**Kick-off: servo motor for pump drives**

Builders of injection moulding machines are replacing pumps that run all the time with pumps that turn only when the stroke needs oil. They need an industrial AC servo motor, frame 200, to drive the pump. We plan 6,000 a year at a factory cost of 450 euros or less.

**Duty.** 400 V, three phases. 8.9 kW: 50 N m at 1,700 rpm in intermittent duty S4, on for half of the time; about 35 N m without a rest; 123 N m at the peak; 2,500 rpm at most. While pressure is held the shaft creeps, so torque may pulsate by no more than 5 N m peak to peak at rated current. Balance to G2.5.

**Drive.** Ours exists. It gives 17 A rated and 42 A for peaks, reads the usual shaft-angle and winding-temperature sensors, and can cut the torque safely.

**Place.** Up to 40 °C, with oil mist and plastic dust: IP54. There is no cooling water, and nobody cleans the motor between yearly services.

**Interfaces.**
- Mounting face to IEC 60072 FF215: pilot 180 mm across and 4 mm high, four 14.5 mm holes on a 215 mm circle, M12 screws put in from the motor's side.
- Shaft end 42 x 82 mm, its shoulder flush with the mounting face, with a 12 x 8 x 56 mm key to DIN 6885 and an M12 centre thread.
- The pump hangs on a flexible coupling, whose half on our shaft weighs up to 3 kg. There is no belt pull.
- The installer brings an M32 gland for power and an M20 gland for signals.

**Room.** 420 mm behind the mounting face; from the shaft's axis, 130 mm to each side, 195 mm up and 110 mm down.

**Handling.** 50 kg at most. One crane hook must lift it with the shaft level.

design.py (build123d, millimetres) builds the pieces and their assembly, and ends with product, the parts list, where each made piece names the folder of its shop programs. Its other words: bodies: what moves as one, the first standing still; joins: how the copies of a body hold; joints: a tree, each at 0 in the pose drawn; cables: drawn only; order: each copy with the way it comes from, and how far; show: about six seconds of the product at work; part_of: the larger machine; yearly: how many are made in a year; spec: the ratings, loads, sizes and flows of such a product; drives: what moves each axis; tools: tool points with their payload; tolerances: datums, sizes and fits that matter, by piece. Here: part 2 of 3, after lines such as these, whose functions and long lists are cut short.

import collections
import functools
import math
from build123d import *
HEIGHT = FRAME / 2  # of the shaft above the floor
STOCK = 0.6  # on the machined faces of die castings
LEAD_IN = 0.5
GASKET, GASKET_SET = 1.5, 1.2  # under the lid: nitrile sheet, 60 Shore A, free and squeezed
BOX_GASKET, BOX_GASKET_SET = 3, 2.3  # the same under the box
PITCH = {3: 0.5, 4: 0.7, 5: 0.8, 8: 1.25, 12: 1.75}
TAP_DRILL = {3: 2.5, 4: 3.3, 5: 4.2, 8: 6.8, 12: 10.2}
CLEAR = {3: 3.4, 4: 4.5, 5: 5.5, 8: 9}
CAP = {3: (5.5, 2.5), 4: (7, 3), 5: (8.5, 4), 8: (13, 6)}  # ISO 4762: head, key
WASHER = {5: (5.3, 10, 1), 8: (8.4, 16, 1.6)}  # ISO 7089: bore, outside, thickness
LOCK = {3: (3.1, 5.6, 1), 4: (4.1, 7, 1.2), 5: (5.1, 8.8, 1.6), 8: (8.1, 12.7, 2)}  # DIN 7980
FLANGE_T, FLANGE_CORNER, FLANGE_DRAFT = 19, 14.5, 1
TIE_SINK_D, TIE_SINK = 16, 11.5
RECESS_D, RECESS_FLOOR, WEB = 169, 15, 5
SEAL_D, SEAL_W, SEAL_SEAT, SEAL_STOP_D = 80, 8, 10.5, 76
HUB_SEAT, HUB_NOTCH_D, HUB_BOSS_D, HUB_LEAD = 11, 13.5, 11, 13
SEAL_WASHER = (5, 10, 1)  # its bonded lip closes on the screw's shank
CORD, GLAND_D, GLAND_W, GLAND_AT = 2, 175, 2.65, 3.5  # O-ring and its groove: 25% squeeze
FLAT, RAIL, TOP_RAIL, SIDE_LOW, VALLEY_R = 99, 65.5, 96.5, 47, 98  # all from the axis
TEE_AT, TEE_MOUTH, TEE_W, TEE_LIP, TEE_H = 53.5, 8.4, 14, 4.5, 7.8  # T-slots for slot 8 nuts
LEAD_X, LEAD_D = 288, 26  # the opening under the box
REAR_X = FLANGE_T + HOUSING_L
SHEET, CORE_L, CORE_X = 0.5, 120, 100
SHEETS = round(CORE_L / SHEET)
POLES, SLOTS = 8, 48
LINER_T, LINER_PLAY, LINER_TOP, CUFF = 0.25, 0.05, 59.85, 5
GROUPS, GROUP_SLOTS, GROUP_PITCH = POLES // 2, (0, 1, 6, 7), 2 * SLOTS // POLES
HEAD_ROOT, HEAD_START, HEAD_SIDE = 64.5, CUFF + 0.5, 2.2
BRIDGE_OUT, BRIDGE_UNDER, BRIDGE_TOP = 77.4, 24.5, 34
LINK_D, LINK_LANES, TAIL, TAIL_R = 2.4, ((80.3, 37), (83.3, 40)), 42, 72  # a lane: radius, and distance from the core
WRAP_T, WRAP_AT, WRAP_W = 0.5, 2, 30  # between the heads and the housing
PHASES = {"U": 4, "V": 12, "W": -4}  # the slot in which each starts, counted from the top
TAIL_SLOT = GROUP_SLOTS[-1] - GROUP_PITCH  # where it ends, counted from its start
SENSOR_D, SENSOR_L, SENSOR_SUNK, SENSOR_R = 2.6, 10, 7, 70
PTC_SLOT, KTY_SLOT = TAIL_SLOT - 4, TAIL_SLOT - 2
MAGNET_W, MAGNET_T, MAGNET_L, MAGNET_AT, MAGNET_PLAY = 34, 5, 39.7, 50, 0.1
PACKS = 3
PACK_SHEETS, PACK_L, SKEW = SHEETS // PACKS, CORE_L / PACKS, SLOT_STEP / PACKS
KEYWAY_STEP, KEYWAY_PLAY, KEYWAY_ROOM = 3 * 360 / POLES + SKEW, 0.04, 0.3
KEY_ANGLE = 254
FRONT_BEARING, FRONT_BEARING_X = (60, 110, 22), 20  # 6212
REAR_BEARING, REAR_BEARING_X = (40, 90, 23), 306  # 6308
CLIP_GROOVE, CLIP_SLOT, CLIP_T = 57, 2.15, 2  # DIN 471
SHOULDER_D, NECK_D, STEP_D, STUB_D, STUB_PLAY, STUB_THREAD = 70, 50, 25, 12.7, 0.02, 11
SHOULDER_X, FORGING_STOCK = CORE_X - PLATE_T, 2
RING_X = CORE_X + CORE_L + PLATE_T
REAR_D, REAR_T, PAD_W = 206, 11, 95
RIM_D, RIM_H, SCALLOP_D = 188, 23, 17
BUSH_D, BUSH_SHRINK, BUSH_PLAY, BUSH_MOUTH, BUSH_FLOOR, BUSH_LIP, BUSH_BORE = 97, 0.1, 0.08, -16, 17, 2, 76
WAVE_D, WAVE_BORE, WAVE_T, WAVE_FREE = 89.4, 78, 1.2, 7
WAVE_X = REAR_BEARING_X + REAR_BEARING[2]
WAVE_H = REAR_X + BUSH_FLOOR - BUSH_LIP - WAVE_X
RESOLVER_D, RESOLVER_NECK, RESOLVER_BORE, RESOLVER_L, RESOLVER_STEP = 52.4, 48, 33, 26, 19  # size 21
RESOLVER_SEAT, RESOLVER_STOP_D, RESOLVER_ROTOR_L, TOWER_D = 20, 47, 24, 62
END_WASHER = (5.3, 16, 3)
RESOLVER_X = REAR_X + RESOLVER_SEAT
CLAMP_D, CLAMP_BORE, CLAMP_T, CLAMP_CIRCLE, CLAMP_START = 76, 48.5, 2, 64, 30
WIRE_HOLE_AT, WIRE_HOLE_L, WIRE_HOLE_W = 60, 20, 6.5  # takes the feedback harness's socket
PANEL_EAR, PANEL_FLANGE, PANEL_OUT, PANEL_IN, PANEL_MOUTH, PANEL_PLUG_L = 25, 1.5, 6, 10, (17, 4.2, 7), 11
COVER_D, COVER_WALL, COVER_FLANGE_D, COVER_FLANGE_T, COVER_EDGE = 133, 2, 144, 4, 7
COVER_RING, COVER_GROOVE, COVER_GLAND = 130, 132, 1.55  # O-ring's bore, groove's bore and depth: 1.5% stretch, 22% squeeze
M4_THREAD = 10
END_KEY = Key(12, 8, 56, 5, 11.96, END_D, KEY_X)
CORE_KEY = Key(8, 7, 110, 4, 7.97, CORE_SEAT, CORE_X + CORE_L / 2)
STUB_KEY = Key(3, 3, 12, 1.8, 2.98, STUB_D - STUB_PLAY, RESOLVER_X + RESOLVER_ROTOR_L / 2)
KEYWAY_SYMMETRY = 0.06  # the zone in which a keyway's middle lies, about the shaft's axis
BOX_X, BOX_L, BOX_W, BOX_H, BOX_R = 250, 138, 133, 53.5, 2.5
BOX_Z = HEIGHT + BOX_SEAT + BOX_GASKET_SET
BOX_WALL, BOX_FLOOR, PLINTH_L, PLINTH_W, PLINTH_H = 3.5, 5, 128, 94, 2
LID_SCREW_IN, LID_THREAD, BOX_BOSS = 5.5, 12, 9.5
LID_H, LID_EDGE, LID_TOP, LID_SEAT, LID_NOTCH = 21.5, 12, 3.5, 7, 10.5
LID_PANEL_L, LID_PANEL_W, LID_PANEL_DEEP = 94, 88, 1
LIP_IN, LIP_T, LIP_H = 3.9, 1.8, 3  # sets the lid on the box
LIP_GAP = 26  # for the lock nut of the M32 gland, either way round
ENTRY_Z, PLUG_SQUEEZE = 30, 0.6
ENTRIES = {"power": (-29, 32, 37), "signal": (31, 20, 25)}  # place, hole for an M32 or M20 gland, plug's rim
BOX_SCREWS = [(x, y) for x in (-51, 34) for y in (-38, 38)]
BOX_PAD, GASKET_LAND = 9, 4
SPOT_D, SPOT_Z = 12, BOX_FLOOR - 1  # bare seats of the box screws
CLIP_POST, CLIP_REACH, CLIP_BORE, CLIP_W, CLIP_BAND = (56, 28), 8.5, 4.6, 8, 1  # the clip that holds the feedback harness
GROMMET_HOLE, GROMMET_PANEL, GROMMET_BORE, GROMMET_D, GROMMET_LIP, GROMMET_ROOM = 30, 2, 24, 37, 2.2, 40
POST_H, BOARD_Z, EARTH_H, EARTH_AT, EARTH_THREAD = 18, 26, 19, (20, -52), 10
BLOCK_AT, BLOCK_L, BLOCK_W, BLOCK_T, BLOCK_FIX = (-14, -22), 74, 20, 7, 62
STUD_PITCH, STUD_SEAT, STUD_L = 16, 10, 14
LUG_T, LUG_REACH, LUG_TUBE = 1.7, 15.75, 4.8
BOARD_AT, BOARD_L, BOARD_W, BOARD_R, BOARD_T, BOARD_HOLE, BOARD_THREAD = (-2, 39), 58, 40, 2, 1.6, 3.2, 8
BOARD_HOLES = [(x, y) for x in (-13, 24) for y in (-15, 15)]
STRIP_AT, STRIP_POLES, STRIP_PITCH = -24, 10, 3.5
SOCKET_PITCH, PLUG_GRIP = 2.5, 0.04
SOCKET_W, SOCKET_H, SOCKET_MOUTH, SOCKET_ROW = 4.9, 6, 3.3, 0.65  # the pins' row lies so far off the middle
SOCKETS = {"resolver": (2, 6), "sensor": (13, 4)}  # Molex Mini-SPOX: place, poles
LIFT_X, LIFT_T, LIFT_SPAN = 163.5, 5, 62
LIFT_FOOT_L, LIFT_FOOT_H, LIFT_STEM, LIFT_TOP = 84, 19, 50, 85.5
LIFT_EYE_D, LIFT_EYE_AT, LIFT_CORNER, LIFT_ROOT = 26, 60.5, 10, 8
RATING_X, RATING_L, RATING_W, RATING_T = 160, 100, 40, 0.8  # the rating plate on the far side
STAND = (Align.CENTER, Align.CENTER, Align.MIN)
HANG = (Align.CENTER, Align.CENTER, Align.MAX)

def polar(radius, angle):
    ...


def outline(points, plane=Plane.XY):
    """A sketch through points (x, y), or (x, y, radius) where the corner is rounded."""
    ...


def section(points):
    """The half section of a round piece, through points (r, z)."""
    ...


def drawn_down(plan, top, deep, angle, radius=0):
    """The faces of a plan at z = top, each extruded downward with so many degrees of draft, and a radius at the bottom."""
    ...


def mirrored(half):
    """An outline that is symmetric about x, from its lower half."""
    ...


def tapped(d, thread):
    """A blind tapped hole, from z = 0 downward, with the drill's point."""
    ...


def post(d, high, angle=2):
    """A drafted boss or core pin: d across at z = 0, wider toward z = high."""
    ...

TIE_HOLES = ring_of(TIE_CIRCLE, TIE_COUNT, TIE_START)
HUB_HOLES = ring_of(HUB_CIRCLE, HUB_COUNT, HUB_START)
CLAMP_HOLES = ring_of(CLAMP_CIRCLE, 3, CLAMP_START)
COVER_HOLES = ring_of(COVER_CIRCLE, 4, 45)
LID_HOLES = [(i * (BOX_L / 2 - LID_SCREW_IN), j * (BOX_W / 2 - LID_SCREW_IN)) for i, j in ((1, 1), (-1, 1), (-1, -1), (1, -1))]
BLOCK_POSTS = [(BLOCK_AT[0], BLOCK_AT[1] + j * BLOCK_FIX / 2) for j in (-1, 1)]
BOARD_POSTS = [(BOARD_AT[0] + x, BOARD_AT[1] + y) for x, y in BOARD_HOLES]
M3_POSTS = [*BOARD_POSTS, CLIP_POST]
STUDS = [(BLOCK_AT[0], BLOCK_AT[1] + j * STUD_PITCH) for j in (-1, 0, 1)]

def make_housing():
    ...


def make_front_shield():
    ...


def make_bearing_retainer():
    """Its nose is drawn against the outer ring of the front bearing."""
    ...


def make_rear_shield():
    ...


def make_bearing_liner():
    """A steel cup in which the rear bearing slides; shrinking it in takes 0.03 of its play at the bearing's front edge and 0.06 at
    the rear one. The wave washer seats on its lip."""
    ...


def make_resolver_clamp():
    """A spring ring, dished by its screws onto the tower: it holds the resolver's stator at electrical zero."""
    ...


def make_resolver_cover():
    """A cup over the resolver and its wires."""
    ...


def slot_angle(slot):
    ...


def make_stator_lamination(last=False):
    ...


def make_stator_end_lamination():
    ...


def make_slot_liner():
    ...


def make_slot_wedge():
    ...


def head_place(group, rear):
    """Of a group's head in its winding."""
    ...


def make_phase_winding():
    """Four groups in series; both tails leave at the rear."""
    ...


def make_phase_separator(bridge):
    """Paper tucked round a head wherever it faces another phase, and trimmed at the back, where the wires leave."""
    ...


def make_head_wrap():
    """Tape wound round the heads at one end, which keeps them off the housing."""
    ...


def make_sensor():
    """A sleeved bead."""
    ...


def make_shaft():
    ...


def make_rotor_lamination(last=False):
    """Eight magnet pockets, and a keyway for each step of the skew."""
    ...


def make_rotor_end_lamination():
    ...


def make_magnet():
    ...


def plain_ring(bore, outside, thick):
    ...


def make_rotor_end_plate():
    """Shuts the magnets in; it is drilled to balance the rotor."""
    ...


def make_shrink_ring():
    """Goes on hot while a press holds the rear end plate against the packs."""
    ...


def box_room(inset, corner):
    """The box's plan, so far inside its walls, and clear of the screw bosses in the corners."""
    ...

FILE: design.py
def terminal_box_casting():
    with BuildPart() as casting:
        with BuildSketch(mode=Mode.PRIVATE) as rim:
            RectangleRounded(BOX_L, BOX_W, BOX_R)
        add(drawn_down(rim.sketch, BOX_H, BOX_H - PLINTH_H, 1))
        with BuildSketch(mode=Mode.PRIVATE) as plinth:
            RectangleRounded(PLINTH_L, PLINTH_W, 4)
        add(drawn_down(plinth.sketch, PLINTH_H, PLINTH_H, 3))
        add(drawn_down(box_room(BOX_WALL, BOX_BOSS), BOX_H, BOX_H - BOX_FLOOR, 1.3), mode=Mode.SUBTRACT)
        # four pads, faced and left unpainted, stand on the housing: they set the gasket's squeeze and carry the earth across
        with Locations(*[(x, y, -BOX_GASKET_SET - STOCK) for x, y in BOX_SCREWS]):
            add(post(BOX_PAD, BOX_GASKET_SET + STOCK, 5))
        # posts for the terminal block, the board, the clip and the earth screw
        for places, d, top in ((BLOCK_POSTS, 8, POST_H), (M3_POSTS, 7, BOARD_Z), ([EARTH_AT], 10.5, EARTH_H + STOCK)):
            with Locations(*[(x, y, top) for x, y in places]):
                add(post(d, BOX_FLOOR - top - 1))
        fillet(casting.faces().filter_by(Axis.Z).filter_by(lambda f: abs(f.center().Z - BOX_FLOOR) < 0.01).edges(), 0.6)
        with Locations((*EARTH_AT, EARTH_H - EARTH_THREAD)):
            add(post(TAP_DRILL[5] - 1.4, EARTH_THREAD + STOCK, 3), mode=Mode.SUBTRACT)
        # the passage into the motor, with room for its grommet
        with Locations((LEAD_X - BOX_X, 0, BOX_FLOOR - GROMMET_PANEL)):
            add(post(GROMMET_ROOM, -BOX_FLOOR, 4), mode=Mode.SUBTRACT)
            add(post(GROMMET_HOLE, BOX_FLOOR, 2), mode=Mode.SUBTRACT)
    return casting.part


def make_terminal_box():
    with BuildPart() as box:
        add(terminal_box_casting())
        # bare faces in the earth's path: the earth post, the seats of the box screws and the pads
        split(bisect_by=Plane.XY.offset(-BOX_GASKET_SET), keep=Keep.TOP)
        with Locations((*EARTH_AT, EARTH_H), *[(x, y, SPOT_Z) for x, y in BOX_SCREWS]):
            Cylinder(SPOT_D / 2, BOX_FLOOR, align=STAND, mode=Mode.SUBTRACT)
        for places, top, d, thread in ((LID_HOLES, BOX_H, 4, LID_THREAD), (BLOCK_POSTS, POST_H, 4, M4_THREAD), (M3_POSTS, BOARD_Z, 3, BOARD_THREAD), ([EARTH_AT], EARTH_H, 5, EARTH_THREAD)):
            with Locations(*[(x, y, top) for x, y in places]):
                add(tapped(d, thread), mode=Mode.SUBTRACT)
        with Locations(*BOX_SCREWS):
            Hole(CLEAR[5] / 2)
        for y, hole, _ in ENTRIES.values():
            with Locations((-BOX_L / 2, y, ENTRY_Z)):
                Cylinder(hole / 2, 4 * BOX_WALL, rotation=(0, 90, 0), mode=Mode.SUBTRACT)
    return box.part


def make_lid():
    with BuildPart() as lid:
        with BuildSketch():
            Rectangle(BOX_L, BOX_W)
        extrude(amount=LID_H, taper=1.5)
        fillet(lid.edges().group_by(Axis.Z)[-1], LID_EDGE)
        with BuildSketch(mode=Mode.PRIVATE) as notches:
            with GridLocations(BOX_L, BOX_W, 2, 2):
                RectangleRounded(2 * LID_NOTCH + 1, 2 * LID_NOTCH + 1, LID_NOTCH + 0.5 - LID_SCREW_IN)
        add(drawn_down(notches.sketch, LID_H, LID_H - LID_SEAT, 2), mode=Mode.SUBTRACT)
        fillet(lid.edges().filter_by(lambda e: abs(e.center().Z - LID_SEAT / 2) < 0.01), BOX_R)
        with BuildSketch(mode=Mode.PRIVATE) as panel:
            RectangleRounded(LID_PANEL_L, LID_PANEL_W, 3)
        add(drawn_down(panel.sketch, LID_H, LID_PANEL_DEEP, 10), mode=Mode.SUBTRACT)
        add(drawn_down(box_room(LIP_IN, LID_NOTCH + LIP_IN - BOX_WALL), 0, LIP_H, 3))
        fillet(lid.faces().filter_by(Axis.Z).filter_by(lambda f: abs(f.center().Z) < 0.01)[0].inner_wires()[0].edges(), 0.5)
        add(lid_hollow(), mode=Mode.SUBTRACT)
        with BuildSketch(Plane.XY.offset(-LIP_H)):
            with Locations(*[(way * (LIP_IN - BOX_L / 2), way * ENTRIES["power"][0]) for way in (1, -1)]):
                Rectangle(4 * LIP_T, LIP_GAP)
        extrude(amount=LIP_H, taper=10, mode=Mode.SUBTRACT)
        with Locations(*LID_HOLES):
            add(post(CLEAR[4], LID_SEAT, 3), mode=Mode.SUBTRACT)
    return lid.part


def lid_hollow():
    inset = LIP_IN + LIP_T
    with BuildPart() as hollow:
        with BuildSketch(Plane.XY.offset(-LIP_H)):
            Rectangle(BOX_L - 2 * inset, BOX_W - 2 * inset)
        extrude(amount=LIP_H + LID_H - LID_TOP - LID_PANEL_DEEP / 2, taper=2.5)
        fillet(hollow.edges().group_by(Axis.Z)[-1], LID_EDGE - inset)
        with BuildSketch(mode=Mode.PRIVATE) as notches:
            with GridLocations(BOX_L, BOX_W, 2, 2):
                RectangleRounded(2 * (LID_NOTCH + 3.5), 2 * (LID_NOTCH + 3.5), LID_NOTCH - 2)
        add(drawn_down(notches.sketch, LID_H, LID_H + LIP_H, 2.5), mode=Mode.SUBTRACT)
    return hollow.part


def make_lid_gasket():
    with BuildPart() as gasket:
        with BuildSketch():
            RectangleRounded(BOX_L - 0.6, BOX_W - 0.6, BOX_R)
            add(box_room(BOX_WALL, BOX_BOSS), mode=Mode.SUBTRACT)
            with Locations(*LID_HOLES):
                Circle(4.2 / 2, mode=Mode.SUBTRACT)
        extrude(amount=GASKET)
    return gasket.part


def make_box_gasket():
    """Narrow lands round the rim, the passage and each pad, so that four M5 can squeeze it."""
    holes = [((LEAD_X - BOX_X, 0), GROMMET_ROOM / 2), *[(at, BOX_PAD / 2 + 1) for at in BOX_SCREWS]]
    with BuildPart() as gasket:
        with BuildSketch(mode=Mode.PRIVATE) as window:
            Rectangle(PLINTH_L - 2 * GASKET_LAND, PLINTH_W - 2 * GASKET_LAND)
            for at, radius in holes:
                with Locations(at):
                    Circle(radius + GASKET_LAND, mode=Mode.SUBTRACT)
        with BuildSketch():
            RectangleRounded(PLINTH_L, PLINTH_W, 4)
            add(window.faces().sort_by(SortBy.AREA)[-1], mode=Mode.SUBTRACT)
            for at, radius in holes:
                with Locations(at):
                    Circle(radius, mode=Mode.SUBTRACT)
        extrude(amount=BOX_GASKET)
    return gasket.part


def make_signal_board():
    """Passive: it hands the resolver's and the sensors' ten wires on to the feedback cable."""
    with BuildPart() as board:
        with BuildSketch():
            RectangleRounded(BOARD_L, BOARD_W, BOARD_R)
            with Locations(*BOARD_HOLES):
                Circle(BOARD_HOLE / 2, mode=Mode.SUBTRACT)
        extrude(amount=BOARD_T)
    return board.part


# ---- Lifting plate ----
LIFT = [(y, x, *r) for x, y, *r in mirrored([(-LIFT_FOOT_H / 2, LIFT_FOOT_L / 2, 3), (LIFT_FOOT_H / 2, LIFT_FOOT_L / 2, 3), (LIFT_FOOT_H / 2, LIFT_STEM / 2, LIFT_ROOT),
                                             (LIFT_TOP - LIFT_CORNER, LIFT_STEM / 2, 3), (LIFT_TOP, LIFT_STEM / 2 - LIFT_CORNER, 3)])]


def make_lifting_plate():
    with BuildPart() as plate:
        extrude(outline(LIFT), amount=LIFT_T, dir=(0, 0, 1))
        with Locations((0, LIFT_EYE_AT)):
            Hole(LIFT_EYE_D / 2)
        with GridLocations(LIFT_SPAN, 1, 2, 1):
            Hole(CLEAR[8] / 2)
    return plate.part


def make_rating_plate():
    with BuildPart() as plate:
        with BuildSketch():
            RectangleRounded(RATING_L, RATING_W, 3)
        extrude(amount=RATING_T)
    return plate.part


# ---- Bought parts ----
def make_screw(d, length):
    head, key = CAP[d]
    with BuildPart() as screw:
        revolve(section([(0, -length), (0.38 * d, -length), (d / 2, 0.12 * d - length), (d / 2, 0), (head / 2, 0), (head / 2, 0.9 * d), (head / 2 - 0.1 * d, d), (0, d)]), Axis.Z)
        with BuildSketch(Plane.XY.offset(d)):
            RegularPolygon(key / 2, 6, major_radius=False)
        extrude(amount=-0.55 * d, mode=Mode.SUBTRACT)
    return screw.part


def make_lock_washer(d):
    bore, outside, thick = LOCK[d]
    with BuildPart() as washer:
        add(plain_ring(bore, outside, thick))
        with Locations(Location((outside / 2, 0, thick / 2), (30, 0, 0))):
            Box(outside / 2, 0.3, 4 * thick, mode=Mode.SUBTRACT)
    return washer.part


def make_stud_nut():
    with BuildPart() as nut:
        with BuildSketch():
            RegularPolygon(4, 6, major_radius=False)
            Circle(5 / 2, mode=Mode.SUBTRACT)
        extrude(amount=4.7)
    return nut.part


def make_slot_nut():
    with BuildPart() as nut:
        extrude(outline([(-6.75, 0), (-6.75, -4), (-4.35, -6.4), (4.35, -6.4), (6.75, -4), (6.75, 0), (3.9, 0), (3.9, 1.2), (-3.9, 1.2), (-3.9, 0)], Plane.YZ.offset(-8)), amount=22, dir=(1, 0, 0))
        with Locations((11.65, 0, -5.95)):
            Sphere(1.75)
        Hole(8 / 2)
    return nut.part


def make_key(size):
    with BuildPart() as key:
        with BuildSketch():
            SlotOverall(size.long, size.w)
        extrude(amount=size.h)
        chamfer(key.edges().filter_by(Axis.Z, reverse=True), size.h / 16)
    return key.part


def raceway(bore, outside, wide, play):
    """Where a bearing's inner ring ends, with the groove that its balls run in."""
    land, ball = (bore + 0.32 * (outside - bore)) / 2, 0.155 * (outside - bore)
    with BuildSketch(Plane.XZ) as inner:
        Rectangle(land + play, wide, align=(Align.MIN, Align.MIN))
        with Locations(((bore + outside) / 4, wide / 2)):
            Circle(ball - play, mode=Mode.SUBTRACT)
    return inner.sketch


def make_inner_ring(bore, outside, wide):
    with BuildPart() as ring:
        revolve(section([(bore / 2, 0, 1.5), (outside / 2, 0), (outside / 2, wide), (bore / 2, wide, 1.5)]), Axis.Z)
        revolve(raceway(bore, outside, wide, 0), Axis.Z, mode=Mode.INTERSECT)
    return ring.part


def make_outer_ring(bore, outside, wide):
    land = (outside - 0.24 * (outside - bore)) / 2
    with BuildPart() as ring:
        revolve(section([(bore / 2, 1), (land, 1), (land, 0), (outside / 2, 0, 1.5), (outside / 2, wide, 1.5), (land, wide), (land, wide - 1), (bore / 2, wide - 1)]), Axis.Z)
        revolve(raceway(bore, outside, wide, 0.03), Axis.Z, mode=Mode.SUBTRACT)
    return ring.part


def make_circlip():
    inner = CLIP_GROOVE / 2
    with BuildPart() as clip:
        with BuildSketch():
            with Locations((0, 1.15)):
                Circle(inner + 4.65)
            with Locations((0, -inner)):
                Rectangle(16.3, 20)
            Circle(inner + 7.4, mode=Mode.INTERSECT)
            Circle(inner, mode=Mode.SUBTRACT)
            Rectangle(6.3, 2 * inner, align=(Align.CENTER, Align.MAX), mode=Mode.SUBTRACT)
            with Locations((-5.65, -32.9), (5.65, -32.9)):
                Circle(1.25, mode=Mode.SUBTRACT)
        extrude(amount=CLIP_T)
    return clip.part


def make_wave_washer():
    rise = (WAVE_H - WAVE_T) / 2
    rims = [Edge.make_spline([(*polar(d / 2, a), rise + rise * math.cos(math.radians(3 * a))) for a in range(0, 360, 10)], periodic=True) for d in (WAVE_BORE, WAVE_D)]
    with BuildPart() as washer:
        extrude(Face.make_surface_from_curves(*rims), amount=WAVE_T, dir=(0, 0, 1))
    return washer.part


def make_shaft_seal():
    r, outer = FRONT_BEARING[0] / 2, SEAL_D / 2
    with BuildPart() as seal:
        revolve(section([(outer - 0.7, 0), (outer, 0.8), (outer, SEAL_W - 0.8), (outer - 0.7, SEAL_W), (outer - 2.4, SEAL_W), (outer - 2.8, 2.2), (r + 2.4, 2.2), (r + 2, 3.4),
                         (r + 3, 5), (r + 3, 7), (r + 1.8, 7.6), (r, 5.8), (r + 1.2, 2.2), (r + 1.2, 0.8), (r + 3.5, 0.8), (r + 4, 0)]), Axis.Z)
    return seal.part


def make_o_ring(bore):
    with BuildPart() as ring:
        Torus((bore + CORD) / 2, CORD / 2)
    return ring.part


def make_resolver_stator():
    outer, neck, bore = RESOLVER_D / 2 - 0.015, RESOLVER_NECK / 2, RESOLVER_BORE / 2
    with BuildPart() as stator:
        revolve(section([(bore, 0), (outer - LEAD_IN, 0), (outer, LEAD_IN), (outer, RESOLVER_STEP), (neck, RESOLVER_STEP), (neck, RESOLVER_L), (bore, RESOLVER_L)]), Axis.Z)
    return stator.part


def make_resolver_rotor():
    """Keyed, so that it keeps its angle to the magnets and finds it again after a repair."""
    with BuildPart() as rotor:
        add(plain_ring(STUB_D, RESOLVER_BORE - 0.6, RESOLVER_ROTOR_L))
        Box(STUB_D / 2 + STUB_KEY.h - STUB_KEY.deep + 0.2, STUB_KEY.w + STUB_PLAY, RESOLVER_ROTOR_L, align=(Align.MIN, Align.CENTER, Align.MIN), mode=Mode.SUBTRACT)
    return rotor.part


def make_panel_socket():
    """The feedback harness's end: two ears lie on the shield at z = 0, two sprung barbs catch behind it, and a slot keys the plug."""
    long, wide, deep = PANEL_MOUTH
    edge, behind = WIRE_HOLE_L / 2, -WEB - 0.1
    with BuildPart() as socket:
        with BuildSketch(Plane.XY.offset(-PANEL_IN)):
            SlotOverall(WIRE_HOLE_L, WIRE_HOLE_W)
        extrude(amount=PANEL_IN + PANEL_OUT)
        with BuildSketch():
            SlotOverall(PANEL_EAR, WIRE_HOLE_W)
        extrude(amount=PANEL_FLANGE)
        extrude(outline([(z, x) for x, z in [(-edge - 0.7, behind), (1 - edge, -PANEL_IN), (edge - 1, -PANEL_IN), (edge + 0.7, behind)]], Plane.ZX), amount=1, both=True)
        with GridLocations(WIRE_HOLE_L - 3, 1, 2, 1):
            with Locations((0, 0, -PANEL_FLANGE)):
                Box(1, WIRE_HOLE_W, PANEL_IN, align=HANG, mode=Mode.SUBTRACT)
        with Locations((0, 0, PANEL_OUT)):
            Box(long, wide, deep, align=HANG, mode=Mode.SUBTRACT)
            Box(2.2, WIRE_HOLE_W, deep / 2, align=(Align.CENTER, Align.MAX, Align.MAX), mode=Mode.SUBTRACT)
    return socket.part


def make_panel_plug():
    """On the resolver's own leads."""
    long, wide, deep = PANEL_MOUTH
    with BuildPart() as plug:
        Box(long, wide + PLUG_GRIP, PANEL_PLUG_L, align=STAND)
        with Locations((0, 0, PANEL_PLUG_L)):
            Box(2, WIRE_HOLE_W / 2, PANEL_PLUG_L - deep / 2 - 0.5, align=(Align.CENTER, Align.MAX, Align.MAX))
    return plug.part


def make_cable_clip():
    """A P-clip, from its screw hole."""
    outer = CLIP_BORE / 2 + CLIP_BAND
    with BuildPart() as clip:
        with BuildSketch(Plane.XZ):
            with Locations((-CLIP_REACH, 0)):
                Rectangle(CLIP_REACH + CLIP_W / 2, 2 * CLIP_BAND, align=(Align.MIN, Align.MIN))
            with Locations((-CLIP_REACH, outer)):
                Circle(outer)
                Circle(CLIP_BORE / 2, mode=Mode.SUBTRACT)
        extrude(amount=CLIP_W / 2, both=True)
        Hole(CLEAR[3] / 2)
    return clip.part


def make_grommet():
    bore, hole, rim, top = GROMMET_BORE / 2, GROMMET_HOLE / 2, GROMMET_D / 2, GROMMET_PANEL + GROMMET_LIP
    with BuildPart() as grommet:
        revolve(section([(bore, -GROMMET_LIP, 0.5), (rim, -GROMMET_LIP, 0.9), (rim, 0), (hole, 0), (hole, GROMMET_PANEL), (rim, GROMMET_PANEL), (rim, top, 0.9), (bore, top, 0.5)]), Axis.Z)
    return grommet.part


def make_entry_plug(hole, rim):
    """A blind grommet: a round rim outside the wall at z = 0, a sunk skin and a bead inside."""
    r, wall, lip = (hole + PLUG_SQUEEZE) / 2, BOX_WALL + 0.15, 3
    bore = r - 2.5
    with BuildPart() as plug:
        revolve(section([(0, -wall - 0.5), (bore - 0.5, -wall - 0.5, 1.5), (bore, lip, 2.4), (rim / 2, lip, 2.4), (rim / 2, 0), (r, 0), (r, -wall), (r + 1.2, -wall), (r - 0.5, -wall - 2), (0, -wall - 2)]), Axis.Z)
    return plug.part


def make_block_body():
    with BuildPart() as body:
        Box(BLOCK_W, BLOCK_L, BLOCK_T, align=STAND)
        fillet(body.edges().filter_by(Axis.Z), 3)
        with GridLocations(1, STUD_PITCH, 1, 4):
            Box(BLOCK_W, 2, STUD_SEAT + STUD_L, align=STAND)
        with GridLocations(1, BLOCK_FIX, 1, 2):
            Hole(CLEAR[4] / 2)
    return body.part


def make_block_stud():
    with BuildPart() as stud:
        Cylinder(5, STUD_SEAT - BLOCK_T, align=HANG)
        Cylinder(5 / 2, STUD_L, align=STAND)
    return stud.part


def make_lug():
    with BuildPart() as lug:
        with BuildSketch():
            Circle(4.25)
            Rectangle(6, 8.5, align=(Align.MIN, Align.CENTER))
            Circle(5.3 / 2, mode=Mode.SUBTRACT)
        extrude(amount=LUG_T)
        with BuildSketch(Plane.YZ.offset(6)):
            RectangleRounded(8.5, LUG_T, 0.3, align=(Align.CENTER, Align.MIN))
        with BuildSketch(Plane.YZ.offset(LUG_REACH - 7)):
            RectangleRounded(LUG_TUBE, LUG_TUBE, LUG_TUBE / 2 - 0.02, align=(Align.CENTER, Align.MIN))
        loft()
        with Locations((LUG_REACH - 3.5, 0, LUG_TUBE / 2)):
            Cylinder(LUG_TUBE / 2, 7, rotation=(0, 90, 0))
    return lug.part


def make_signal_terminals():
    """Screw clamps for the feedback cable, which comes from -x."""
    with BuildPart() as strip:
        extrude(outline([(-3.1, 0), (4.5, 0), (4.5, 6), (3, 9), (-2.2, 9), (-3.1, 6)], Plane.XZ), amount=STRIP_POLES * STRIP_PITCH / 2, both=True)
        with GridLocations(1, STRIP_PITCH, 1, STRIP_POLES):
            with Locations((-3.1, 0, 3)):
                Box(8, 2.2, 2.6, mode=Mode.SUBTRACT)
            with Locations((0, 0, 9)):
                Cylinder(1.4, 2, align=HANG, mode=Mode.SUBTRACT)
    return strip.part


def make_socket(poles):
    """Molex Mini-SPOX header; the slots in its side key the plug."""
    wide, wall = (poles - 1) * SOCKET_PITCH, -(SOCKET_W + SOCKET_MOUTH) / 4
    with BuildPart() as socket:
        Box(SOCKET_W, wide + 4.9, SOCKET_H, align=STAND)
        with Locations((0, 0, 2)):
            Box(SOCKET_MOUTH, wide + 3.3, SOCKET_H, align=STAND, mode=Mode.SUBTRACT)
        with Locations((wall, -wide / 2, 3), (wall, wide / 2, 3)):
            Box(1, 1.2, SOCKET_H, align=STAND, mode=Mode.SUBTRACT)
    return socket.part


def make_plug(poles):
    wide, rib = (poles - 1) * SOCKET_PITCH, -SOCKET_MOUTH / 2 - 0.3
    with BuildPart() as plug:
        Box(SOCKET_MOUTH + PLUG_GRIP, wide + 3.3, 7.7, align=STAND)
        with Locations((rib, -wide / 2, 1.2), (rib, wide / 2, 1.2)):
            Box(0.8, 1, 6.5, align=STAND)
        with Locations((0, 0, 6.7)):
            Box(SOCKET_MOUTH, wide + 4.8, 1, align=STAND)
    return plug.part


# ---- Places ----
def axial(x, at=(0, 0), angle=0):
    """On the shaft's axis or beside it, with z toward the rear."""
    return Plane((x, 0, HEIGHT), x_dir=(0, 1, 0), z_dir=(1, 0, 0)).location * Pos(*at) * Rot(Z=angle)


def forward(x, at):
    return axial(x, at) * Rot(X=180)


def in_box(at, z):
    return Pos(BOX_X + at[0], at[1], BOX_Z + z)


def on_board(x):
    return in_box((BOARD_AT[0] + x, BOARD_AT[1]), BOARD_Z + BOARD_T)


def on_side(side, along=0, out=0):
    """On the T-slot of the near (-1) or far (1) side, with z outward and y upward."""
    return Plane((LIFT_X + along, side * (FLAT + out), HEIGHT + TEE_AT), x_dir=(-side, 0, 0), z_dir=(0, side, 0)).location


def in_entry(name):
    lean = (BOX_H - ENTRY_Z) * math.tan(math.radians(1))
    return in_box((lean - BOX_L / 2, ENTRIES[name][0]), ENTRY_Z) * Rot(Y=-91)


def in_keyway(key):
    return axial(key.x, polar(key.seat / 2 - key.deep, KEY_ANGLE), KEY_ANGLE) * Rot(Y=90)


def in_pack(pack, along):
    """In a rotor pack, so far from its front."""
    return axial(CORE_X + pack * PACK_L + along, angle=KEY_ANGLE - pack * KEYWAY_STEP)


def in_phase(phase):
    return axial(CORE_X, angle=slot_angle(PHASES[phase]))


def heads(bridge):
    """The places of all heads of one kind, phase by phase."""
    return [in_phase(phase) * head_place(group, rear) for phase in PHASES for group in range(bridge, GROUPS, 2) for rear in (False, True)]


def sensor_at(name):
    return polar(SENSOR_R, slot_angle(SENSOR_SLOTS[name]))


SENSOR_SLOTS = {**{phase: start + PTC_SLOT for phase, start in PHASES.items()}, "KTY": PHASES["U"] + KTY_SLOT}
LIFT_SCREWS = [(side, j * LIFT_SPAN / 2) for side in (-1, 1) for j in (-1, 1)]
LID_Z = BOX_H + GASKET_SET
COVER_X = REAR_X + RIM_H
PANEL_PLUG_X = COVER_X + PANEL_OUT - PANEL_MOUTH[2]
CLAMP_X = RESOLVER_X + RESOLVER_STEP
LUG_Z = POST_H + STUD_SEAT
SENSOR_X = CORE_X + CORE_L + BRIDGE_TOP - SENSOR_SUNK

if __name__ == "__main__":
    stator_lamination, rotor_lamination, magnet = make_stator_lamination(), make_rotor_lamination(), make_magnet()
    slot_liner, slot_wedge, sensor, rotor_end_lamination = make_slot_liner(), make_slot_wedge(), make_sensor(), make_rotor_end_lamination()
    phase_winding, bent_separator, bridge_separator, head_wrap = make_phase_winding(), make_phase_separator(False), make_phase_separator(True), make_head_wrap()
    end_plate, o_ring, lifting_plate, slot_nut, lug, stud_nut = make_rotor_end_plate(), make_o_ring(GLAND_D), make_lifting_plate(), make_slot_nut(), make_lug(), make_stud_nut()
    stud, seal_washer, lock3 = make_block_stud(), plain_ring(*SEAL_WASHER), make_lock_washer(3)
    m8x25, m8x20, m5x45, m5x16, m5x10 = make_screw(8, 25), make_screw(8, 20), make_screw(5, 45), make_screw(5, 16), make_screw(5, 10)
    m4x16, m4x12, m3x8 = make_screw(4, 16), make_screw(4, 12), make_screw(3, 8)
    washer5, washer8, lock4, lock5, lock8 = plain_ring(*WASHER[5]), plain_ring(*WASHER[8]), make_lock_washer(4), make_lock_washer(5), make_lock_washer(8)
    assembly = Compound(children=[
        axial(FLANGE_T) * make_housing(),  # Housing-1
        axial(0) * make_front_shield(),  # Front shield-1
        axial(REAR_X) * make_rear_shield(),  # Rear shield-1
        *[axial(CORE_X + k * SHEET) * stator_lamination for k in range(SHEETS - 1)],  # Stator lamination
        axial(CORE_X + CORE_L - SHEET) * make_stator_end_lamination(),  # Stator end lamination-1
        *[axial(CORE_X - CUFF, angle=slot_angle(k)) * slot_liner for k in range(SLOTS)],  # Slot liner
        *[axial(CORE_X - CUFF, angle=slot_angle(k)) * slot_wedge for k in range(SLOTS)],  # Slot wedge
        in_phase("U") * phase_winding,  # Stator winding U-1
        in_phase("V") * phase_winding,  # Stator winding V-1
        in_phase("W") * phase_winding,  # Stator winding W-1
        *[place * bent_separator for place in heads(False)],  # Bent phase separator
        *[place * bridge_separator for place in heads(True)],  # Bridge phase separator
        *[axial(x) * head_wrap for x in (CORE_X - WRAP_AT - WRAP_W, CORE_X + CORE_L + WRAP_AT)],  # Head wrap
        *[axial(SENSOR_X, sensor_at(phase)) * sensor for phase in PHASES],  # PTC thermistor
        axial(SENSOR_X, sensor_at("KTY")) * sensor,  # KTY sensor-1
        axial(0, angle=KEY_ANGLE) * make_shaft(),  # Shaft-1
        in_keyway(END_KEY) * make_key(END_KEY),  # Key-1
        in_keyway(CORE_KEY) * make_key(CORE_KEY),  # Core key-1
        in_keyway(STUB_KEY) * make_key(STUB_KEY),  # Resolver key-1
        *[in_pack(pack, k * SHEET) * rotor_lamination for pack in range(PACKS) for k in range(PACK_SHEETS - 1)],  # Rotor lamination
        *[in_pack(pack, PACK_L - SHEET) * rotor_end_lamination for pack in range(PACKS)],  # Rotor end lamination
        *[in_pack(pack, (PACK_L - MAGNET_L) / 2) * Rot(Z=360 * k / POLES) * Pos(X=MAGNET_AT) * magnet for pack in range(PACKS) for k in range(POLES)],  # Magnet
        *[axial(x) * end_plate for x in (SHOULDER_X, CORE_X + CORE_L)],  # Rotor end plate
        axial(RING_X) * make_shrink_ring(),  # Shrink ring-1
        axial(FRONT_BEARING_X) * make_inner_ring(*FRONT_BEARING),  # Front bearing inner ring-1
        axial(FRONT_BEARING_X) * make_outer_ring(*FRONT_BEARING),  # Front bearing outer ring-1
        axial(FRONT_BEARING_X - CLIP_T) * make_circlip(),  # Circlip-1
        axial(FRONT_BEARING_X + FRONT_BEARING[2]) * make_bearing_retainer(),  # Bearing retainer-1

        *[forward(HUB_SEAT, at) * seal_washer for at in HUB_HOLES],  # Sealing washer
        *[forward(HUB_SEAT - SEAL_WASHER[2], at) * lock5 for at in HUB_HOLES],  # Lock washer M5
        *[forward(HUB_SEAT - SEAL_WASHER[2] - LOCK[5][2], at) * m5x45 for at in HUB_HOLES],  # Retainer screw
        axial(SEAL_SEAT - SEAL_W) * make_shaft_seal(),  # Shaft seal-1
        *[axial(x) * o_ring for x in (FLANGE_T + GLAND_AT + GLAND_W / 2, REAR_X - GLAND_AT - GLAND_W / 2)],  # O-ring
        *[forward(TIE_SINK, at) * lock8 for at in TIE_HOLES],  # Lock washer M8
        *[forward(TIE_SINK - LOCK[8][2], at) * m8x25 for at in TIE_HOLES],  # Shield screw
        *[axial(REAR_X + REAR_T, at) * lock8 for at in TIE_HOLES],  # Lock washer M8
        *[axial(REAR_X + REAR_T + LOCK[8][2], at) * m8x25 for at in TIE_HOLES],  # Shield screw
        axial(REAR_BEARING_X) * make_inner_ring(*REAR_BEARING),  # Rear bearing inner ring-1
        axial(REAR_BEARING_X) * make_outer_ring(*REAR_BEARING),  # Rear bearing outer ring-1
        axial(REAR_X + BUSH_MOUTH) * make_bearing_liner(),  # Bearing liner-1
        axial(WAVE_X) * make_wave_washer(),  # Wave washer-1
        axial(RESOLVER_X) * make_resolver_stator(),  # Resolver stator-1
        axial(RESOLVER_X, angle=KEY_ANGLE) * make_resolver_rotor(),  # Resolver rotor-1
        axial(RESOLVER_X + RESOLVER_ROTOR_L) * plain_ring(*END_WASHER),  # Resolver washer-1
        axial(RESOLVER_X + RESOLVER_ROTOR_L + END_WASHER[2]) * lock5,  # Lock washer M5
        axial(RESOLVER_X + RESOLVER_ROTOR_L + END_WASHER[2] + LOCK[5][2]) * make_screw(5, 12),  # Resolver screw-1
        axial(CLAMP_X) * make_resolver_clamp(),  # Resolver clamp-1
        *[axial(CLAMP_X + CLAMP_T, at) * lock4 for at in CLAMP_HOLES],  # Lock washer M4
        *[axial(CLAMP_X + CLAMP_T + LOCK[4][2], at) * m4x12 for at in CLAMP_HOLES],  # Screw M4x12
        axial(COVER_X, (0, WIRE_HOLE_AT)) * make_panel_socket(),  # Harness socket-1
        axial(PANEL_PLUG_X, (0, WIRE_HOLE_AT)) * make_panel_plug(),  # Resolver lead plug-1
        axial(COVER_X + COVER_GLAND / 2) * make_o_ring(COVER_GROOVE),  # Cover O-ring-1
        axial(COVER_X) * make_resolver_cover(),  # Resolver cover-1
        *[axial(COVER_X + COVER_FLANGE_T, at) * lock4 for at in COVER_HOLES],  # Lock washer M4
        *[axial(COVER_X + COVER_FLANGE_T + LOCK[4][2], at) * m4x12 for at in COVER_HOLES],  # Screw M4x12
        in_box((0, 0), -(BOX_GASKET + BOX_GASKET_SET) / 2) * make_box_gasket(),  # Box gasket-1
        in_box((0, 0), 0) * make_terminal_box(),  # Terminal box-1
        *[in_box(at, SPOT_Z) * lock5 for at in BOX_SCREWS],  # Lock washer M5
        *[in_box(at, SPOT_Z + LOCK[5][2]) * m5x16 for at in BOX_SCREWS],  # Box screw
        in_box((LEAD_X - BOX_X, 0), BOX_FLOOR - GROMMET_PANEL) * make_grommet(),  # Grommet-1
        in_entry("power") * make_entry_plug(*ENTRIES["power"][1:]),  # Power entry plug-1
        in_entry("signal") * make_entry_plug(*ENTRIES["signal"][1:]),  # Signal entry plug-1
        in_box(BLOCK_AT, POST_H) * make_block_body(),  # Power terminal block-1
        *[in_box(at, LUG_Z) * stud for at in STUDS],  # Power terminal stud
        *[in_box(at, POST_H + BLOCK_T) * lock4 for at in BLOCK_POSTS],  # Lock washer M4
        *[in_box(at, POST_H + BLOCK_T + LOCK[4][2]) * m4x16 for at in BLOCK_POSTS],  # Screw M4x16
        *[in_box(at, LUG_Z) * lug for at in STUDS],  # Cable lug
        *[in_box(at, LUG_Z + LUG_T) * washer5 for at in STUDS],  # Washer M5
        *[in_box(at, LUG_Z + LUG_T + WASHER[5][2]) * lock5 for at in STUDS],  # Lock washer M5
        *[in_box(at, LUG_Z + LUG_T + WASHER[5][2] + LOCK[5][2]) * stud_nut for at in STUDS],  # Terminal nut
        in_box(EARTH_AT, EARTH_H) * washer5,  # Washer M5
        in_box(EARTH_AT, EARTH_H + WASHER[5][2]) * lock5,  # Lock washer M5
        in_box(EARTH_AT, EARTH_H + WASHER[5][2] + LOCK[5][2]) * m5x10,  # Earth screw-1
        in_box(BOARD_AT, BOARD_Z) * make_signal_board(),  # Signal board-1
        *[in_box(at, BOARD_Z + BOARD_T) * lock3 for at in BOARD_POSTS],  # Lock washer M3
        *[in_box(at, BOARD_Z + BOARD_T + LOCK[3][2]) * m3x8 for at in BOARD_POSTS],  # Board screw
        in_box(CLIP_POST, BOARD_Z) * make_cable_clip(),  # Cable clip-1
        in_box(CLIP_POST, BOARD_Z + 2 * CLIP_BAND) * lock3,  # Lock washer M3
        in_box(CLIP_POST, BOARD_Z + 2 * CLIP_BAND + LOCK[3][2]) * m3x8,  # Board screw
        on_board(STRIP_AT) * make_signal_terminals(),  # Signal terminals-1
        on_board(SOCKETS["resolver"][0]) * make_socket(SOCKETS["resolver"][1]),  # Resolver socket-1
        on_board(SOCKETS["resolver"][0]) * Pos(Z=2) * make_plug(SOCKETS["resolver"][1]),  # Resolver plug-1
        on_board(SOCKETS["sensor"][0]) * make_socket(SOCKETS["sensor"][1]),  # Sensor socket-1
        on_board(SOCKETS["sensor"][0]) * Pos(Z=2) * make_plug(SOCKETS["sensor"][1]),  # Sensor plug-1
        in_box((0, 0), LID_Z - (GASKET + GASKET_SET) / 2) * make_lid_gasket(),  # Lid gasket-1
        in_box((0, 0), LID_Z) * make_lid(),  # Lid-1
        *[in_box(at, LID_Z + LID_SEAT) * lock4 for at in LID_HOLES],  # Lock washer M4
        *[in_box(at, LID_Z + LID_SEAT + LOCK[4][2]) * m4x16 for at in LID_HOLES],  # Screw M4x16
        *[on_side(side) * lifting_plate for side in (-1, 1)],  # Lifting plate
        *[on_side(side, x, -TEE_LIP) * Rot(Z=180 * (side * x < 0)) * slot_nut for side, x in LIFT_SCREWS],  # Slot nut
        *[on_side(side, x, LIFT_T) * washer8 for side, x in LIFT_SCREWS],  # Washer M8
        *[on_side(side, x, LIFT_T + WASHER[8][2]) * lock8 for side, x in LIFT_SCREWS],  # Lock washer M8
        *[on_side(side, x, LIFT_T + WASHER[8][2] + LOCK[8][2]) * m8x20 for side, x in LIFT_SCREWS],  # Plate screw
        Location((RATING_X, FLAT, HEIGHT + RATING_W / 2 + 3), (-90, 0, 0)) * make_rating_plate(),  # Rating plate-1
    ])


# ---- The product ----
def names(piece, first, last=None):
    """The copies first to last of a piece; with one number, so many from the first."""
    first, last = (1, first) if last is None else (first, last)
    return [f"{piece}-{k}" for k in range(first, last + 1)]


def put(copies, way=None, travel=None, **more):
    step = {"put": [copies] if isinstance(copies, str) else copies, **more}
    return {**step, "from": way, "travel": travel} if way else step


def wire(d, finish, *stations):
    return {"d": d, "finish": finish, "through": [["frame", list(at), list(way)] for at, way in stations]}


def inside(x, radius, angle):
    y, z = polar(radius, angle)
    return x, y, HEIGHT + z


def boxed(x, y, z):
    return BOX_X + x, y, BOX_Z + z


def female(d, start, end):
    return {"male": False, "d": d, "pitch": PITCH[d], "from": list(start), "to": list(end)}


FRONT, REAR, UP, DOWN, NEAR, FAR = (-1, 0, 0), (1, 0, 0), (0, 0, 1), (0, 0, -1), (0, -1, 0), (0, 1, 0)
TO_KEYS = (0, *polar(1, KEY_ANGLE))
BLACK = "#1e1e21 paint"
STATOR_STACK = [*names("Stator lamination", SHEETS - 1), "Stator end lamination-1"]
ROTOR_PACKS = [[*names("Rotor lamination", pack * (PACK_SHEETS - 1) + 1, (pack + 1) * (PACK_SHEETS - 1)), f"Rotor end lamination-{pack + 1}"] for pack in range(PACKS)]
ROTOR_STACK = [sheet for pack in ROTOR_PACKS for sheet in pack]
LINERS, WEDGES, MAGNETS = names("Slot liner", SLOTS), names("Slot wedge", SLOTS), names("Magnet", POLES * PACKS)
BENT_PAPERS, BRIDGE_PAPERS = (names(f"{kind} phase separator", GROUPS * len(PHASES)) for kind in ("Bent", "Bridge"))
WINDINGS = [f"Stator winding {phase}-1" for phase in PHASES]
FRONT_RINGS, REAR_RINGS = ([f"{end} bearing {ring} ring-1" for ring in ("inner", "outer")] for end in ("Front", "Rear"))
SHAFT_KEYS = ["Key-1", "Core key-1", "Resolver key-1"]
SIGNAL_PARTS = ["Signal terminals-1", "Resolver socket-1", "Sensor socket-1"]

TAIL_X, PASS_X = CORE_X + CORE_L + TAIL, LEAD_X - BOX_X
PLUG_Z = BOARD_Z + BOARD_T + 9.7


def stacked(sheets):
    """The die presses each blank onto the one before."""
    return [put(sheets[0]), *[put(sheet, REAR, 5) for sheet in sheets[1:]]]


def round_to_top(x, radius, angle):
    """Where a wire that has left the rear heads far from the top turns toward it, along the heads."""
    way = math.copysign(1, 90 - angle)
    turn = angle + 12 * way
    return [(inside(x, radius, turn), (0, *polar(way, turn + 90)))] if abs(90 - angle) > 40 else []


def phase_lead(phase, finish, stud, passage, *between):
    """From a winding's tail, up through the grommet, to the lug on its stud."""
    lug_z, angle = LUG_Z + LUG_TUBE / 2, slot_angle(PHASES[phase] + TAIL_SLOT)
    return wire(4, finish, (inside(TAIL_X, TAIL_R, angle), REAR), *round_to_top(TAIL_X + 15, TAIL_R - 4, angle), (boxed(*passage, -10), UP), (boxed(*passage, 9), UP),
                *[(boxed(*at, lug_z), way) for at, way in between], (boxed(stud[0] + LUG_REACH, stud[1], lug_z), FRONT))


def star_link(phase):
    """Joins a phase's other tail to that of U."""
    r, a, b = LINK_LANES[1][0], slot_angle(PHASES[phase]), slot_angle(PHASES["U"])
    middle = (a + b) / 2
    return wire(3, "white rubber", (inside(TAIL_X, r, a), REAR), (inside(TAIL_X + 10, r - 4, middle), (0, *polar(b - a, middle + 90))), (inside(TAIL_X, r, b), FRONT))


def sensor_pin(name, side):
    return inside(SENSOR_X + SENSOR_L, SENSOR_R, slot_angle(SENSOR_SLOTS[name]) + 0.5 * side)


def sensor_link(first, second):
    """From one thermistor of the chain to the next."""
    middle = slot_angle((SENSOR_SLOTS[first] + SENSOR_SLOTS[second]) / 2)
    return wire(1, "yellow plastic", (sensor_pin(first, -1), REAR), (inside(TAIL_X + 2, HEAD_ROOT, middle), (0, *polar(1, middle - 90))), (sensor_pin(second, 1), FRONT))


def to_plug(socket, pin, passage, high, *between):
    """The last of a signal wire: through the grommet, over, and down into its plug."""
    x, poles = SOCKETS[socket]
    end = (BOARD_AT[0] + x, BOARD_AT[1] + (pin - (poles + 1) / 2) * SOCKET_PITCH)
    rising = between or [((*passage, PLUG_Z), UP)]
    start = rising[-1][0]
    way = (end[0] - start[0], end[1] - start[1], 0)
    over = ((end[0] + start[0]) / 2, (end[1] + start[1]) / 2, high)
    return [(boxed(*passage, -10), UP), *[(boxed(*at), heading) for at, heading in rising], (boxed(*over), way), (boxed(*end, PLUG_Z), DOWN)]


def sensor_wire(name, side, finish, pin):
    start, passage = sensor_pin(name, side), (PASS_X - 6 + 1.2 * pin, 9)
    return wire(1, finish, (start, REAR), ((TAIL_X + 6, *start[1:]), REAR), *round_to_top(TAIL_X + 22, SENSOR_R, slot_angle(SENSOR_SLOTS[name])),
                *to_plug("sensor", pin, passage, PLUG_Z + 14))


def resolver_pair(k, finish):
    """From the resolver to its plug under the cover."""
    y, x, z = 2 * SOCKET_PITCH * (k - 1), CLAMP_X + CLAMP_T + 3, HEIGHT + WIRE_HOLE_AT
    return wire(2, finish, ((x, y / 2, HEIGHT + RESOLVER_NECK / 2), UP), ((x, y, z - 10), UP), ((PANEL_PLUG_X + PANEL_PLUG_L, y, z), FRONT))


def harness_pair(k, finish):
    """From the socket in the rear shield, over the bearing's sleeve, up into the box and through the clip."""
    y, z, passage = 2 * SOCKET_PITCH * (k - 1), HEIGHT + WIRE_HOLE_AT, (PASS_X + 7, 2.2 * k + 1.5)
    across, above = polar(1.2, 120 * k - 30)
    x, level = CLIP_POST[0] - CLIP_REACH + across, BOARD_Z + CLIP_BAND + CLIP_BORE / 2 + above
    return wire(2, finish, ((COVER_X - PANEL_IN, y, z), FRONT), ((LEAD_X + 20, passage[1], z), FRONT),
                *to_plug("resolver", 1.5 + 2 * k, passage, PLUG_Z + 19, ((*passage, 9), UP), *[((x, CLIP_POST[1] + j * (CLIP_W / 2 + 1), level), FAR) for j in (-1, 1)],
                         ((x - 5, CLIP_POST[1] + 18, level + 10), UP)))


# Supply: a separate drive (380 to 480 V, three phases) feeds U, V and W with up to 400 V, 15.3 A rated and 38 A at
#   the peak, through the larger entry; 4 mm2 leads join the 60 A studs to the windings. The drive has the fuses and the
#   overload trip, and the installer's glands take the place of the two plugs and grip the cables.
# Earth has its own screw on a faced, unpainted post in the box. The box's four faced pads, pressed onto the housing's milled
#   seat by four screws on faced seats, carry it on to the housing and the stator; all these faces are masked from the paint.
# Resolver: the drive excites it with 7 V at 10 kHz, 50 mA, and reads sine and cosine. Its three twisted pairs plug into a socket
#   in the rear shield, under the cover. From there a harness runs to the six-pole plug on the signal board, whose screw terminals
#   take the feedback cable from the smaller entry; a clip in the box holds the harness taut and clear of the shaft.
# Three PTC thermistors in series and one KTY sensor: four wires to the four-pole plug, read by the drive at 2 mA.
# There is no brake, fan or stop button: the drive's safe-torque-off input cuts the motor.
CABLES = [
    phase_lead("V", "black rubber", STUDS[0], (PASS_X + 4, -8), ((PASS_X - 8, -27), (-1, -1, 0))),
    phase_lead("U", "red rubber", STUDS[1], (PASS_X + 1, -3.5)),
    phase_lead("W", "blue rubber", STUDS[2], (PASS_X - 1, 1.5)),
    star_link("V"), star_link("W"),
    sensor_wire("V", 1, "yellow plastic", 1), sensor_link("V", "U"), sensor_link("U", "W"), sensor_wire("W", -1, "yellow plastic", 2),
    sensor_wire("KTY", 1, "red plastic", 3), sensor_wire("KTY", -1, "black plastic", 4),
    *[pair(k, f"{colour} plastic") for pair in (resolver_pair, harness_pair) for k, colour in enumerate(("white", "red", "blue"))],
]


def made(folder, material, finish, **more):
    return {"folder": folder, "material": material, "finish": finish, **more}


def bought(name, material, finish, grams, **more):
    return {"bought": name, "material": material, "finish": finish, "grams": grams, **more}


def fit(d, z, size):
    """A round face that runs true with the datums."""
    return {"at": [d / 2, 0, z], "size": size, "position": 0.04, "ra": 0.8}


def level(r, z):
    """A face whose place along the axis counts."""
    return {"at": [r, 0, z], "place": 0.08}


def keyway_fit(key):
    """A P9 way, drawn in the middle of its band. Its width is that of its round ends; each flank strays by its share of that band and
    of the zone of symmetry."""
    r, place = key.seat / 2 - key.deep + 0.5, round((key.w - key.way) / 4 + KEYWAY_SYMMETRY / 2, 3)
    return [{"at": [r, 0, key.x + key.long / 2], "size": "JS9"}, *[{"at": [r, side * key.way / 2, key.x], "place": place} for side in (-1, 1)]]


def punched(d, scatter):
    """A round edge of a lamination, as its carbide die holds it."""
    return {"at": [-d / 2, 0, SHEET / 2], "size": [-scatter, scatter]}


def black_screw(size):
    return {"bought": f"ISO4762 {size}", "finish": "blackened steel"}


# Only the wire is bought; the maker winds, laces and impregnates it
WINDING = bought("enamelled copper wire 5 x 0.75 mm, class H, 136 turns wound in place and impregnated, 400 V 15.3 A", "copper", "copper", 1290)
PHASE_PAPER = bought("aramid paper strip, 0.25 mm, class H", "aramid paper", "#e6dcb4 plastic", 0.8, flexible=True)
RESOLVER = "brushless resolver, size 21, 1 pole pair, 7 V 10 kHz, ratio 0.5, rotor with keyway"
BLOCK = "stud terminal block, 3 poles M5, 690 V 60 A"

product = {
    "name": "AC servo motor, 200 frame",
    "yearly": 6000,
    "pieces": {
        "Housing": made("housing", "aluminium 6063-T6", BLACK),
        "Front shield": made("front_shield", "aluminium A380", BLACK),
        "Rear shield": made("rear_shield", "aluminium A380", BLACK),
        "Bearing retainer": made("bearing_retainer", "mild steel S235", "blackened steel"),
        "Bearing liner": made("bearing_liner", "steel C45", "bright steel"),
        "Resolver clamp": made("resolver_clamp", "spring steel", "blackened spring steel"),
        "Resolver cover": made("resolver_cover", "aluminium A380", BLACK),
        "Stator lamination": made("stator_lamination", "electrical steel M400-50A", "steel"),
        "Stator end lamination": made("stator_end_lamination", "electrical steel M400-50A", "steel"),
        "Slot liner": made("slot_liner", "PET", "white plastic", flexible=True),  # class F polyester laminate
        "Slot wedge": made("slot_wedge", "PET", "white plastic"),  # class F polyester laminate
        "Shaft": made("shaft", "steel C45", "bright steel"),
        "Rotor lamination": made("rotor_lamination", "electrical steel M400-50A", "steel"),
        "Rotor end lamination": made("rotor_end_lamination", "electrical steel M400-50A", "steel"),
        "Rotor end plate": made("rotor_end_plate", "aluminium 5052-H32", "aluminium"),
        "Shrink ring": made("shrink_ring", "steel C45", "bright steel"),
        "Terminal box": made("terminal_box", "aluminium A380", BLACK),
        "Lid": made("lid", "aluminium A380", BLACK),
        "Box gasket": made("box_gasket", "rubber NBR", "black rubber"),
        "Lid gasket": made("lid_gasket", "rubber NBR", "black rubber"),
        "Signal board": made("signal_board", "FR4", "green plastic"),
        "Lifting plate": made("lifting_plate", "mild steel S235", BLACK),
        "Rating plate": made("rating_plate", "aluminium 1050-H14", "aluminium"),
        **{f"Stator winding {phase}": WINDING for phase in PHASES},
        "Bent phase separator": PHASE_PAPER,
        "Bridge phase separator": PHASE_PAPER,
        "Head wrap": bought("polyester banding tape, 30 x 0.25 mm, class F, two turns", "polyester", "white plastic", 10),
        "PTC thermistor": bought("PTC thermistor bead DIN 44081, 130 C", "epoxy", "white plastic", 0.3),
        "KTY sensor": bought("temperature sensor KTY84-130, sleeved", "epoxy", "white plastic", 0.3),
        "Magnet": bought(f"NdFeB block magnet N38UH, {MAGNET_L} x {MAGNET_W} x {MAGNET_T}, nickel plated", "NdFeB", "nickel", 51),
        "Key": bought("parallel key DIN6885 A 12 x 8 x 56, steel C45", "steel C45", "bright steel", 40),
        "Core key": bought("parallel key DIN6885 A 8 x 7 x 110, steel C45", "steel C45", "bright steel", 47),
        "Resolver key": bought("parallel key DIN6885 A 3 x 3 x 12, steel C45", "steel C45", "bright steel", 0.8),
        "Front bearing inner ring": bought("deep groove ball bearing 6212-2RZ C3, 60 x 110 x 22", "bearing steel", "bright steel", 260),
        "Front bearing outer ring": bought("deep groove ball bearing 6212-2RZ C3, 60 x 110 x 22", "bearing steel", "bright steel", 530),
        "Rear bearing inner ring": bought("deep groove ball bearing 6308-2RZ C3, 40 x 90 x 23", "bearing steel", "bright steel", 190),
        "Rear bearing outer ring": bought("deep groove ball bearing 6308-2RZ C3, 40 x 90 x 23", "bearing steel", "bright steel", 440),
        "Circlip": bought("shaft circlip DIN 471 60 x 2, groove 57 x 2.15", "spring steel", "blackened spring steel", 13.3),
        "Wave washer": bought(f"wave spring washer for bearing 6308, 89.4 x 78 x {WAVE_T}, free height {WAVE_FREE}, 250 N", "spring steel", "bright steel", 14),
        "Shaft seal": bought("rotary shaft seal 60 x 80 x 8, type A, FKM", "rubber FKM", "black rubber", 39),
        "O-ring": {"bought": f"ORING {GLAND_D}x{CORD}", "material": "rubber NBR", "finish": "black rubber"},
        "Cover O-ring": {"bought": f"ORING {COVER_RING}x{CORD}", "material": "rubber NBR", "finish": "black rubber"},  # drawn stretched into its groove
        "Sealing washer": bought("sealing washer M5, steel with a bonded nitrile lip, 5 x 10 x 1", "steel", "blackened steel", 0.4),
        "Resolver stator": bought(RESOLVER, "steel", "steel", 200),
        "Resolver rotor": bought(RESOLVER, "steel", "steel", 95),
        "Resolver washer": bought("thick washer M5, hardened, 5.3 x 16 x 3", "steel C45", "zinc steel", 4.2),
        "Grommet": bought("rubber grommet for a 30 mm hole, 30 x 24, 2 mm panel", "rubber", "black rubber", 4.3, flexible=True),
        "Power entry plug": bought("rubber grommet, blind, for a 32 mm hole", "rubber", "black rubber", 6, flexible=True),
        "Signal entry plug": bought("rubber grommet, blind, for a 20 mm hole", "rubber", "black rubber", 2.5, flexible=True),
        "Power terminal block": bought(BLOCK, "bakelite", "black plastic", 20),
        "Power terminal stud": bought(BLOCK, "brass", "brass", 5, threads=[{"male": True, "d": 5, "pitch": PITCH[5], "from": [0, 0, 0], "to": [0, 0, STUD_L]}]),
        "Cable lug": bought("bare ring terminal 4 mm2, M5", "copper, tinned", "tin", 1.5),
        "Terminal nut": {"bought": "ISO4032 M5", "finish": "brass"},
        "Earth screw": {"bought": "ISO4762 M5x10", "finish": "brass"},
        "Signal terminals": bought("terminal block, 10 poles, pcb 3.5 mm, 1.5 mm2, 200 V, 17 A", "PA66", "green plastic", 6),
        "Resolver socket": bought("board socket Molex Mini-SPOX 5267, 6 poles, 3 A, 105 C", "PA66", "white plastic", 0.6),
        "Resolver plug": bought("crimp plug Molex Mini-SPOX 5264, 6 poles, 3 A, 105 C", "PA66", "white plastic", 0.6),
        "Sensor socket": bought("board socket Molex Mini-SPOX 5267, 4 poles, 3 A, 105 C", "PA66", "white plastic", 0.4),
        "Sensor plug": bought("crimp plug Molex Mini-SPOX 5264, 4 poles, 3 A, 105 C", "PA66", "white plastic", 0.4),
        "Harness socket": bought("snap-in panel socket with crimp pins, 6 poles, 2.5 mm pitch, keyed, 3 A, 105 C", "PA66", "white plastic", 1.8),
        "Resolver lead plug": bought("crimp plug, 6 poles, 2.5 mm pitch, keyed, 3 A, 105 C", "PA66", "white plastic", 0.9),
        "Cable clip": bought("P-clip for a 4.6 mm bundle, nylon, M3", "PA66", "white plastic", 0.4),
        "Slot nut": bought("T-slot nut for profile, slot 8, M8, drop-in with ball, steel", "mild steel", "blackened steel", 12.6, threads=[female(8, (0, 0, 1.2), (0, 0, -6.4))]),
        # tightened to: M8 15 N m, M5 3 N m, M4 1.5 N m, and the lid's screws, which set its gasket, 0.7 N m
        "Shield screw": black_screw("M8x25"),
        "Plate screw": black_screw("M8x20"),
        "Retainer screw": black_screw("M5x45"),
        "Box screw": black_screw("M5x16"),
        "Resolver screw": black_screw("M5x12"),
        "Screw M4x16": black_screw("M4x16"),
        "Screw M4x12": black_screw("M4x12"),
        "Board screw": {"bought": "ISO4762 M3x8"},
        **{f"Washer M{d}": {"bought": f"ISO7089 M{d}", "finish": "blackened steel"} for d in WASHER},
        **{f"Lock washer M{d}": bought(f"spring lock washer M{d}, DIN 7980, square section, {b} x {o} x {t}", "spring steel", "blackened steel", grams)
           for (d, (b, o, t)), grams in zip(LOCK.items(), (0.1, 0.2, 0.4, 1))},
    },
    "bodies": {
        "frame": ["Housing-1"],
        "rotor": ["Shaft-1", *SHAFT_KEYS, *ROTOR_STACK, *MAGNETS, *names("Rotor end plate", 2), "Shrink ring-1", FRONT_RINGS[0], REAR_RINGS[0],
                  "Circlip-1", "Resolver rotor-1", "Resolver washer-1", "Lock washer M5-6", "Resolver screw-1"],
    },
    "joins": [
        *[[sheet, following, "press"] for pack in (STATOR_STACK, *ROTOR_PACKS) for sheet, following in zip(pack, pack[1:])],  # interlocked
        *[[sheet, "Housing-1", "press"] for sheet in STATOR_STACK],  # the housing is shrunk on
        *[[sheet, "Shaft-1", "press"] for sheet in ROTOR_STACK],
        # varnish bonds liners, wedges, coils, papers, wraps and sensors into one block; each is listed with one neighbour
        *[[liner, STATOR_STACK[0], "glue"] for liner in LINERS],
        *[[wedge, liner, "glue"] for wedge, liner in zip(WEDGES, LINERS)],
        *[[winding, LINERS[slot], "glue"] for winding, slot in zip(WINDINGS, PHASES.values())],
        *[[paper, WINDINGS[k // GROUPS], "glue"] for papers in (BENT_PAPERS, BRIDGE_PAPERS) for k, paper in enumerate(papers)],
        *[[wrap, paper, "glue"] for wrap, paper in zip(names("Head wrap", 2), BENT_PAPERS)],
        *[[sensor, winding, "glue"] for sensor, winding in zip([*names("PTC thermistor", 3), "KTY sensor-1"], [*WINDINGS, WINDINGS[0]])],
        *[[magnet, ROTOR_PACKS[k // POLES][PACK_SHEETS // 2], "glue"] for k, magnet in enumerate(MAGNETS)],  # to all sheets along it
        ["Shrink ring-1", "Shaft-1", "press"], *[[key, "Shaft-1", "press"] for key in SHAFT_KEYS], ["Circlip-1", "Shaft-1", "snap"],
        [FRONT_RINGS[0], "Shaft-1", "press"], [REAR_RINGS[0], "Shaft-1", "press"],
        ["Bearing liner-1", "Rear shield-1", "press"], ["Shaft seal-1", "Front shield-1", "press"],
        *[[part, "Terminal box-1", "snap"] for part in ("Grommet-1", "Power entry plug-1", "Signal entry plug-1")],
        *[[part, "Signal board-1", "solder"] for part in SIGNAL_PARTS],
        ["Harness socket-1", "Rear shield-1", "snap"],
        # the plugs' contacts and locking ribs grip
        ["Resolver plug-1", "Resolver socket-1", "press"], ["Sensor plug-1", "Sensor socket-1", "press"], ["Resolver lead plug-1", "Harness socket-1", "press"],
        ["Rating plate-1", "Housing-1", "glue"],
    ],
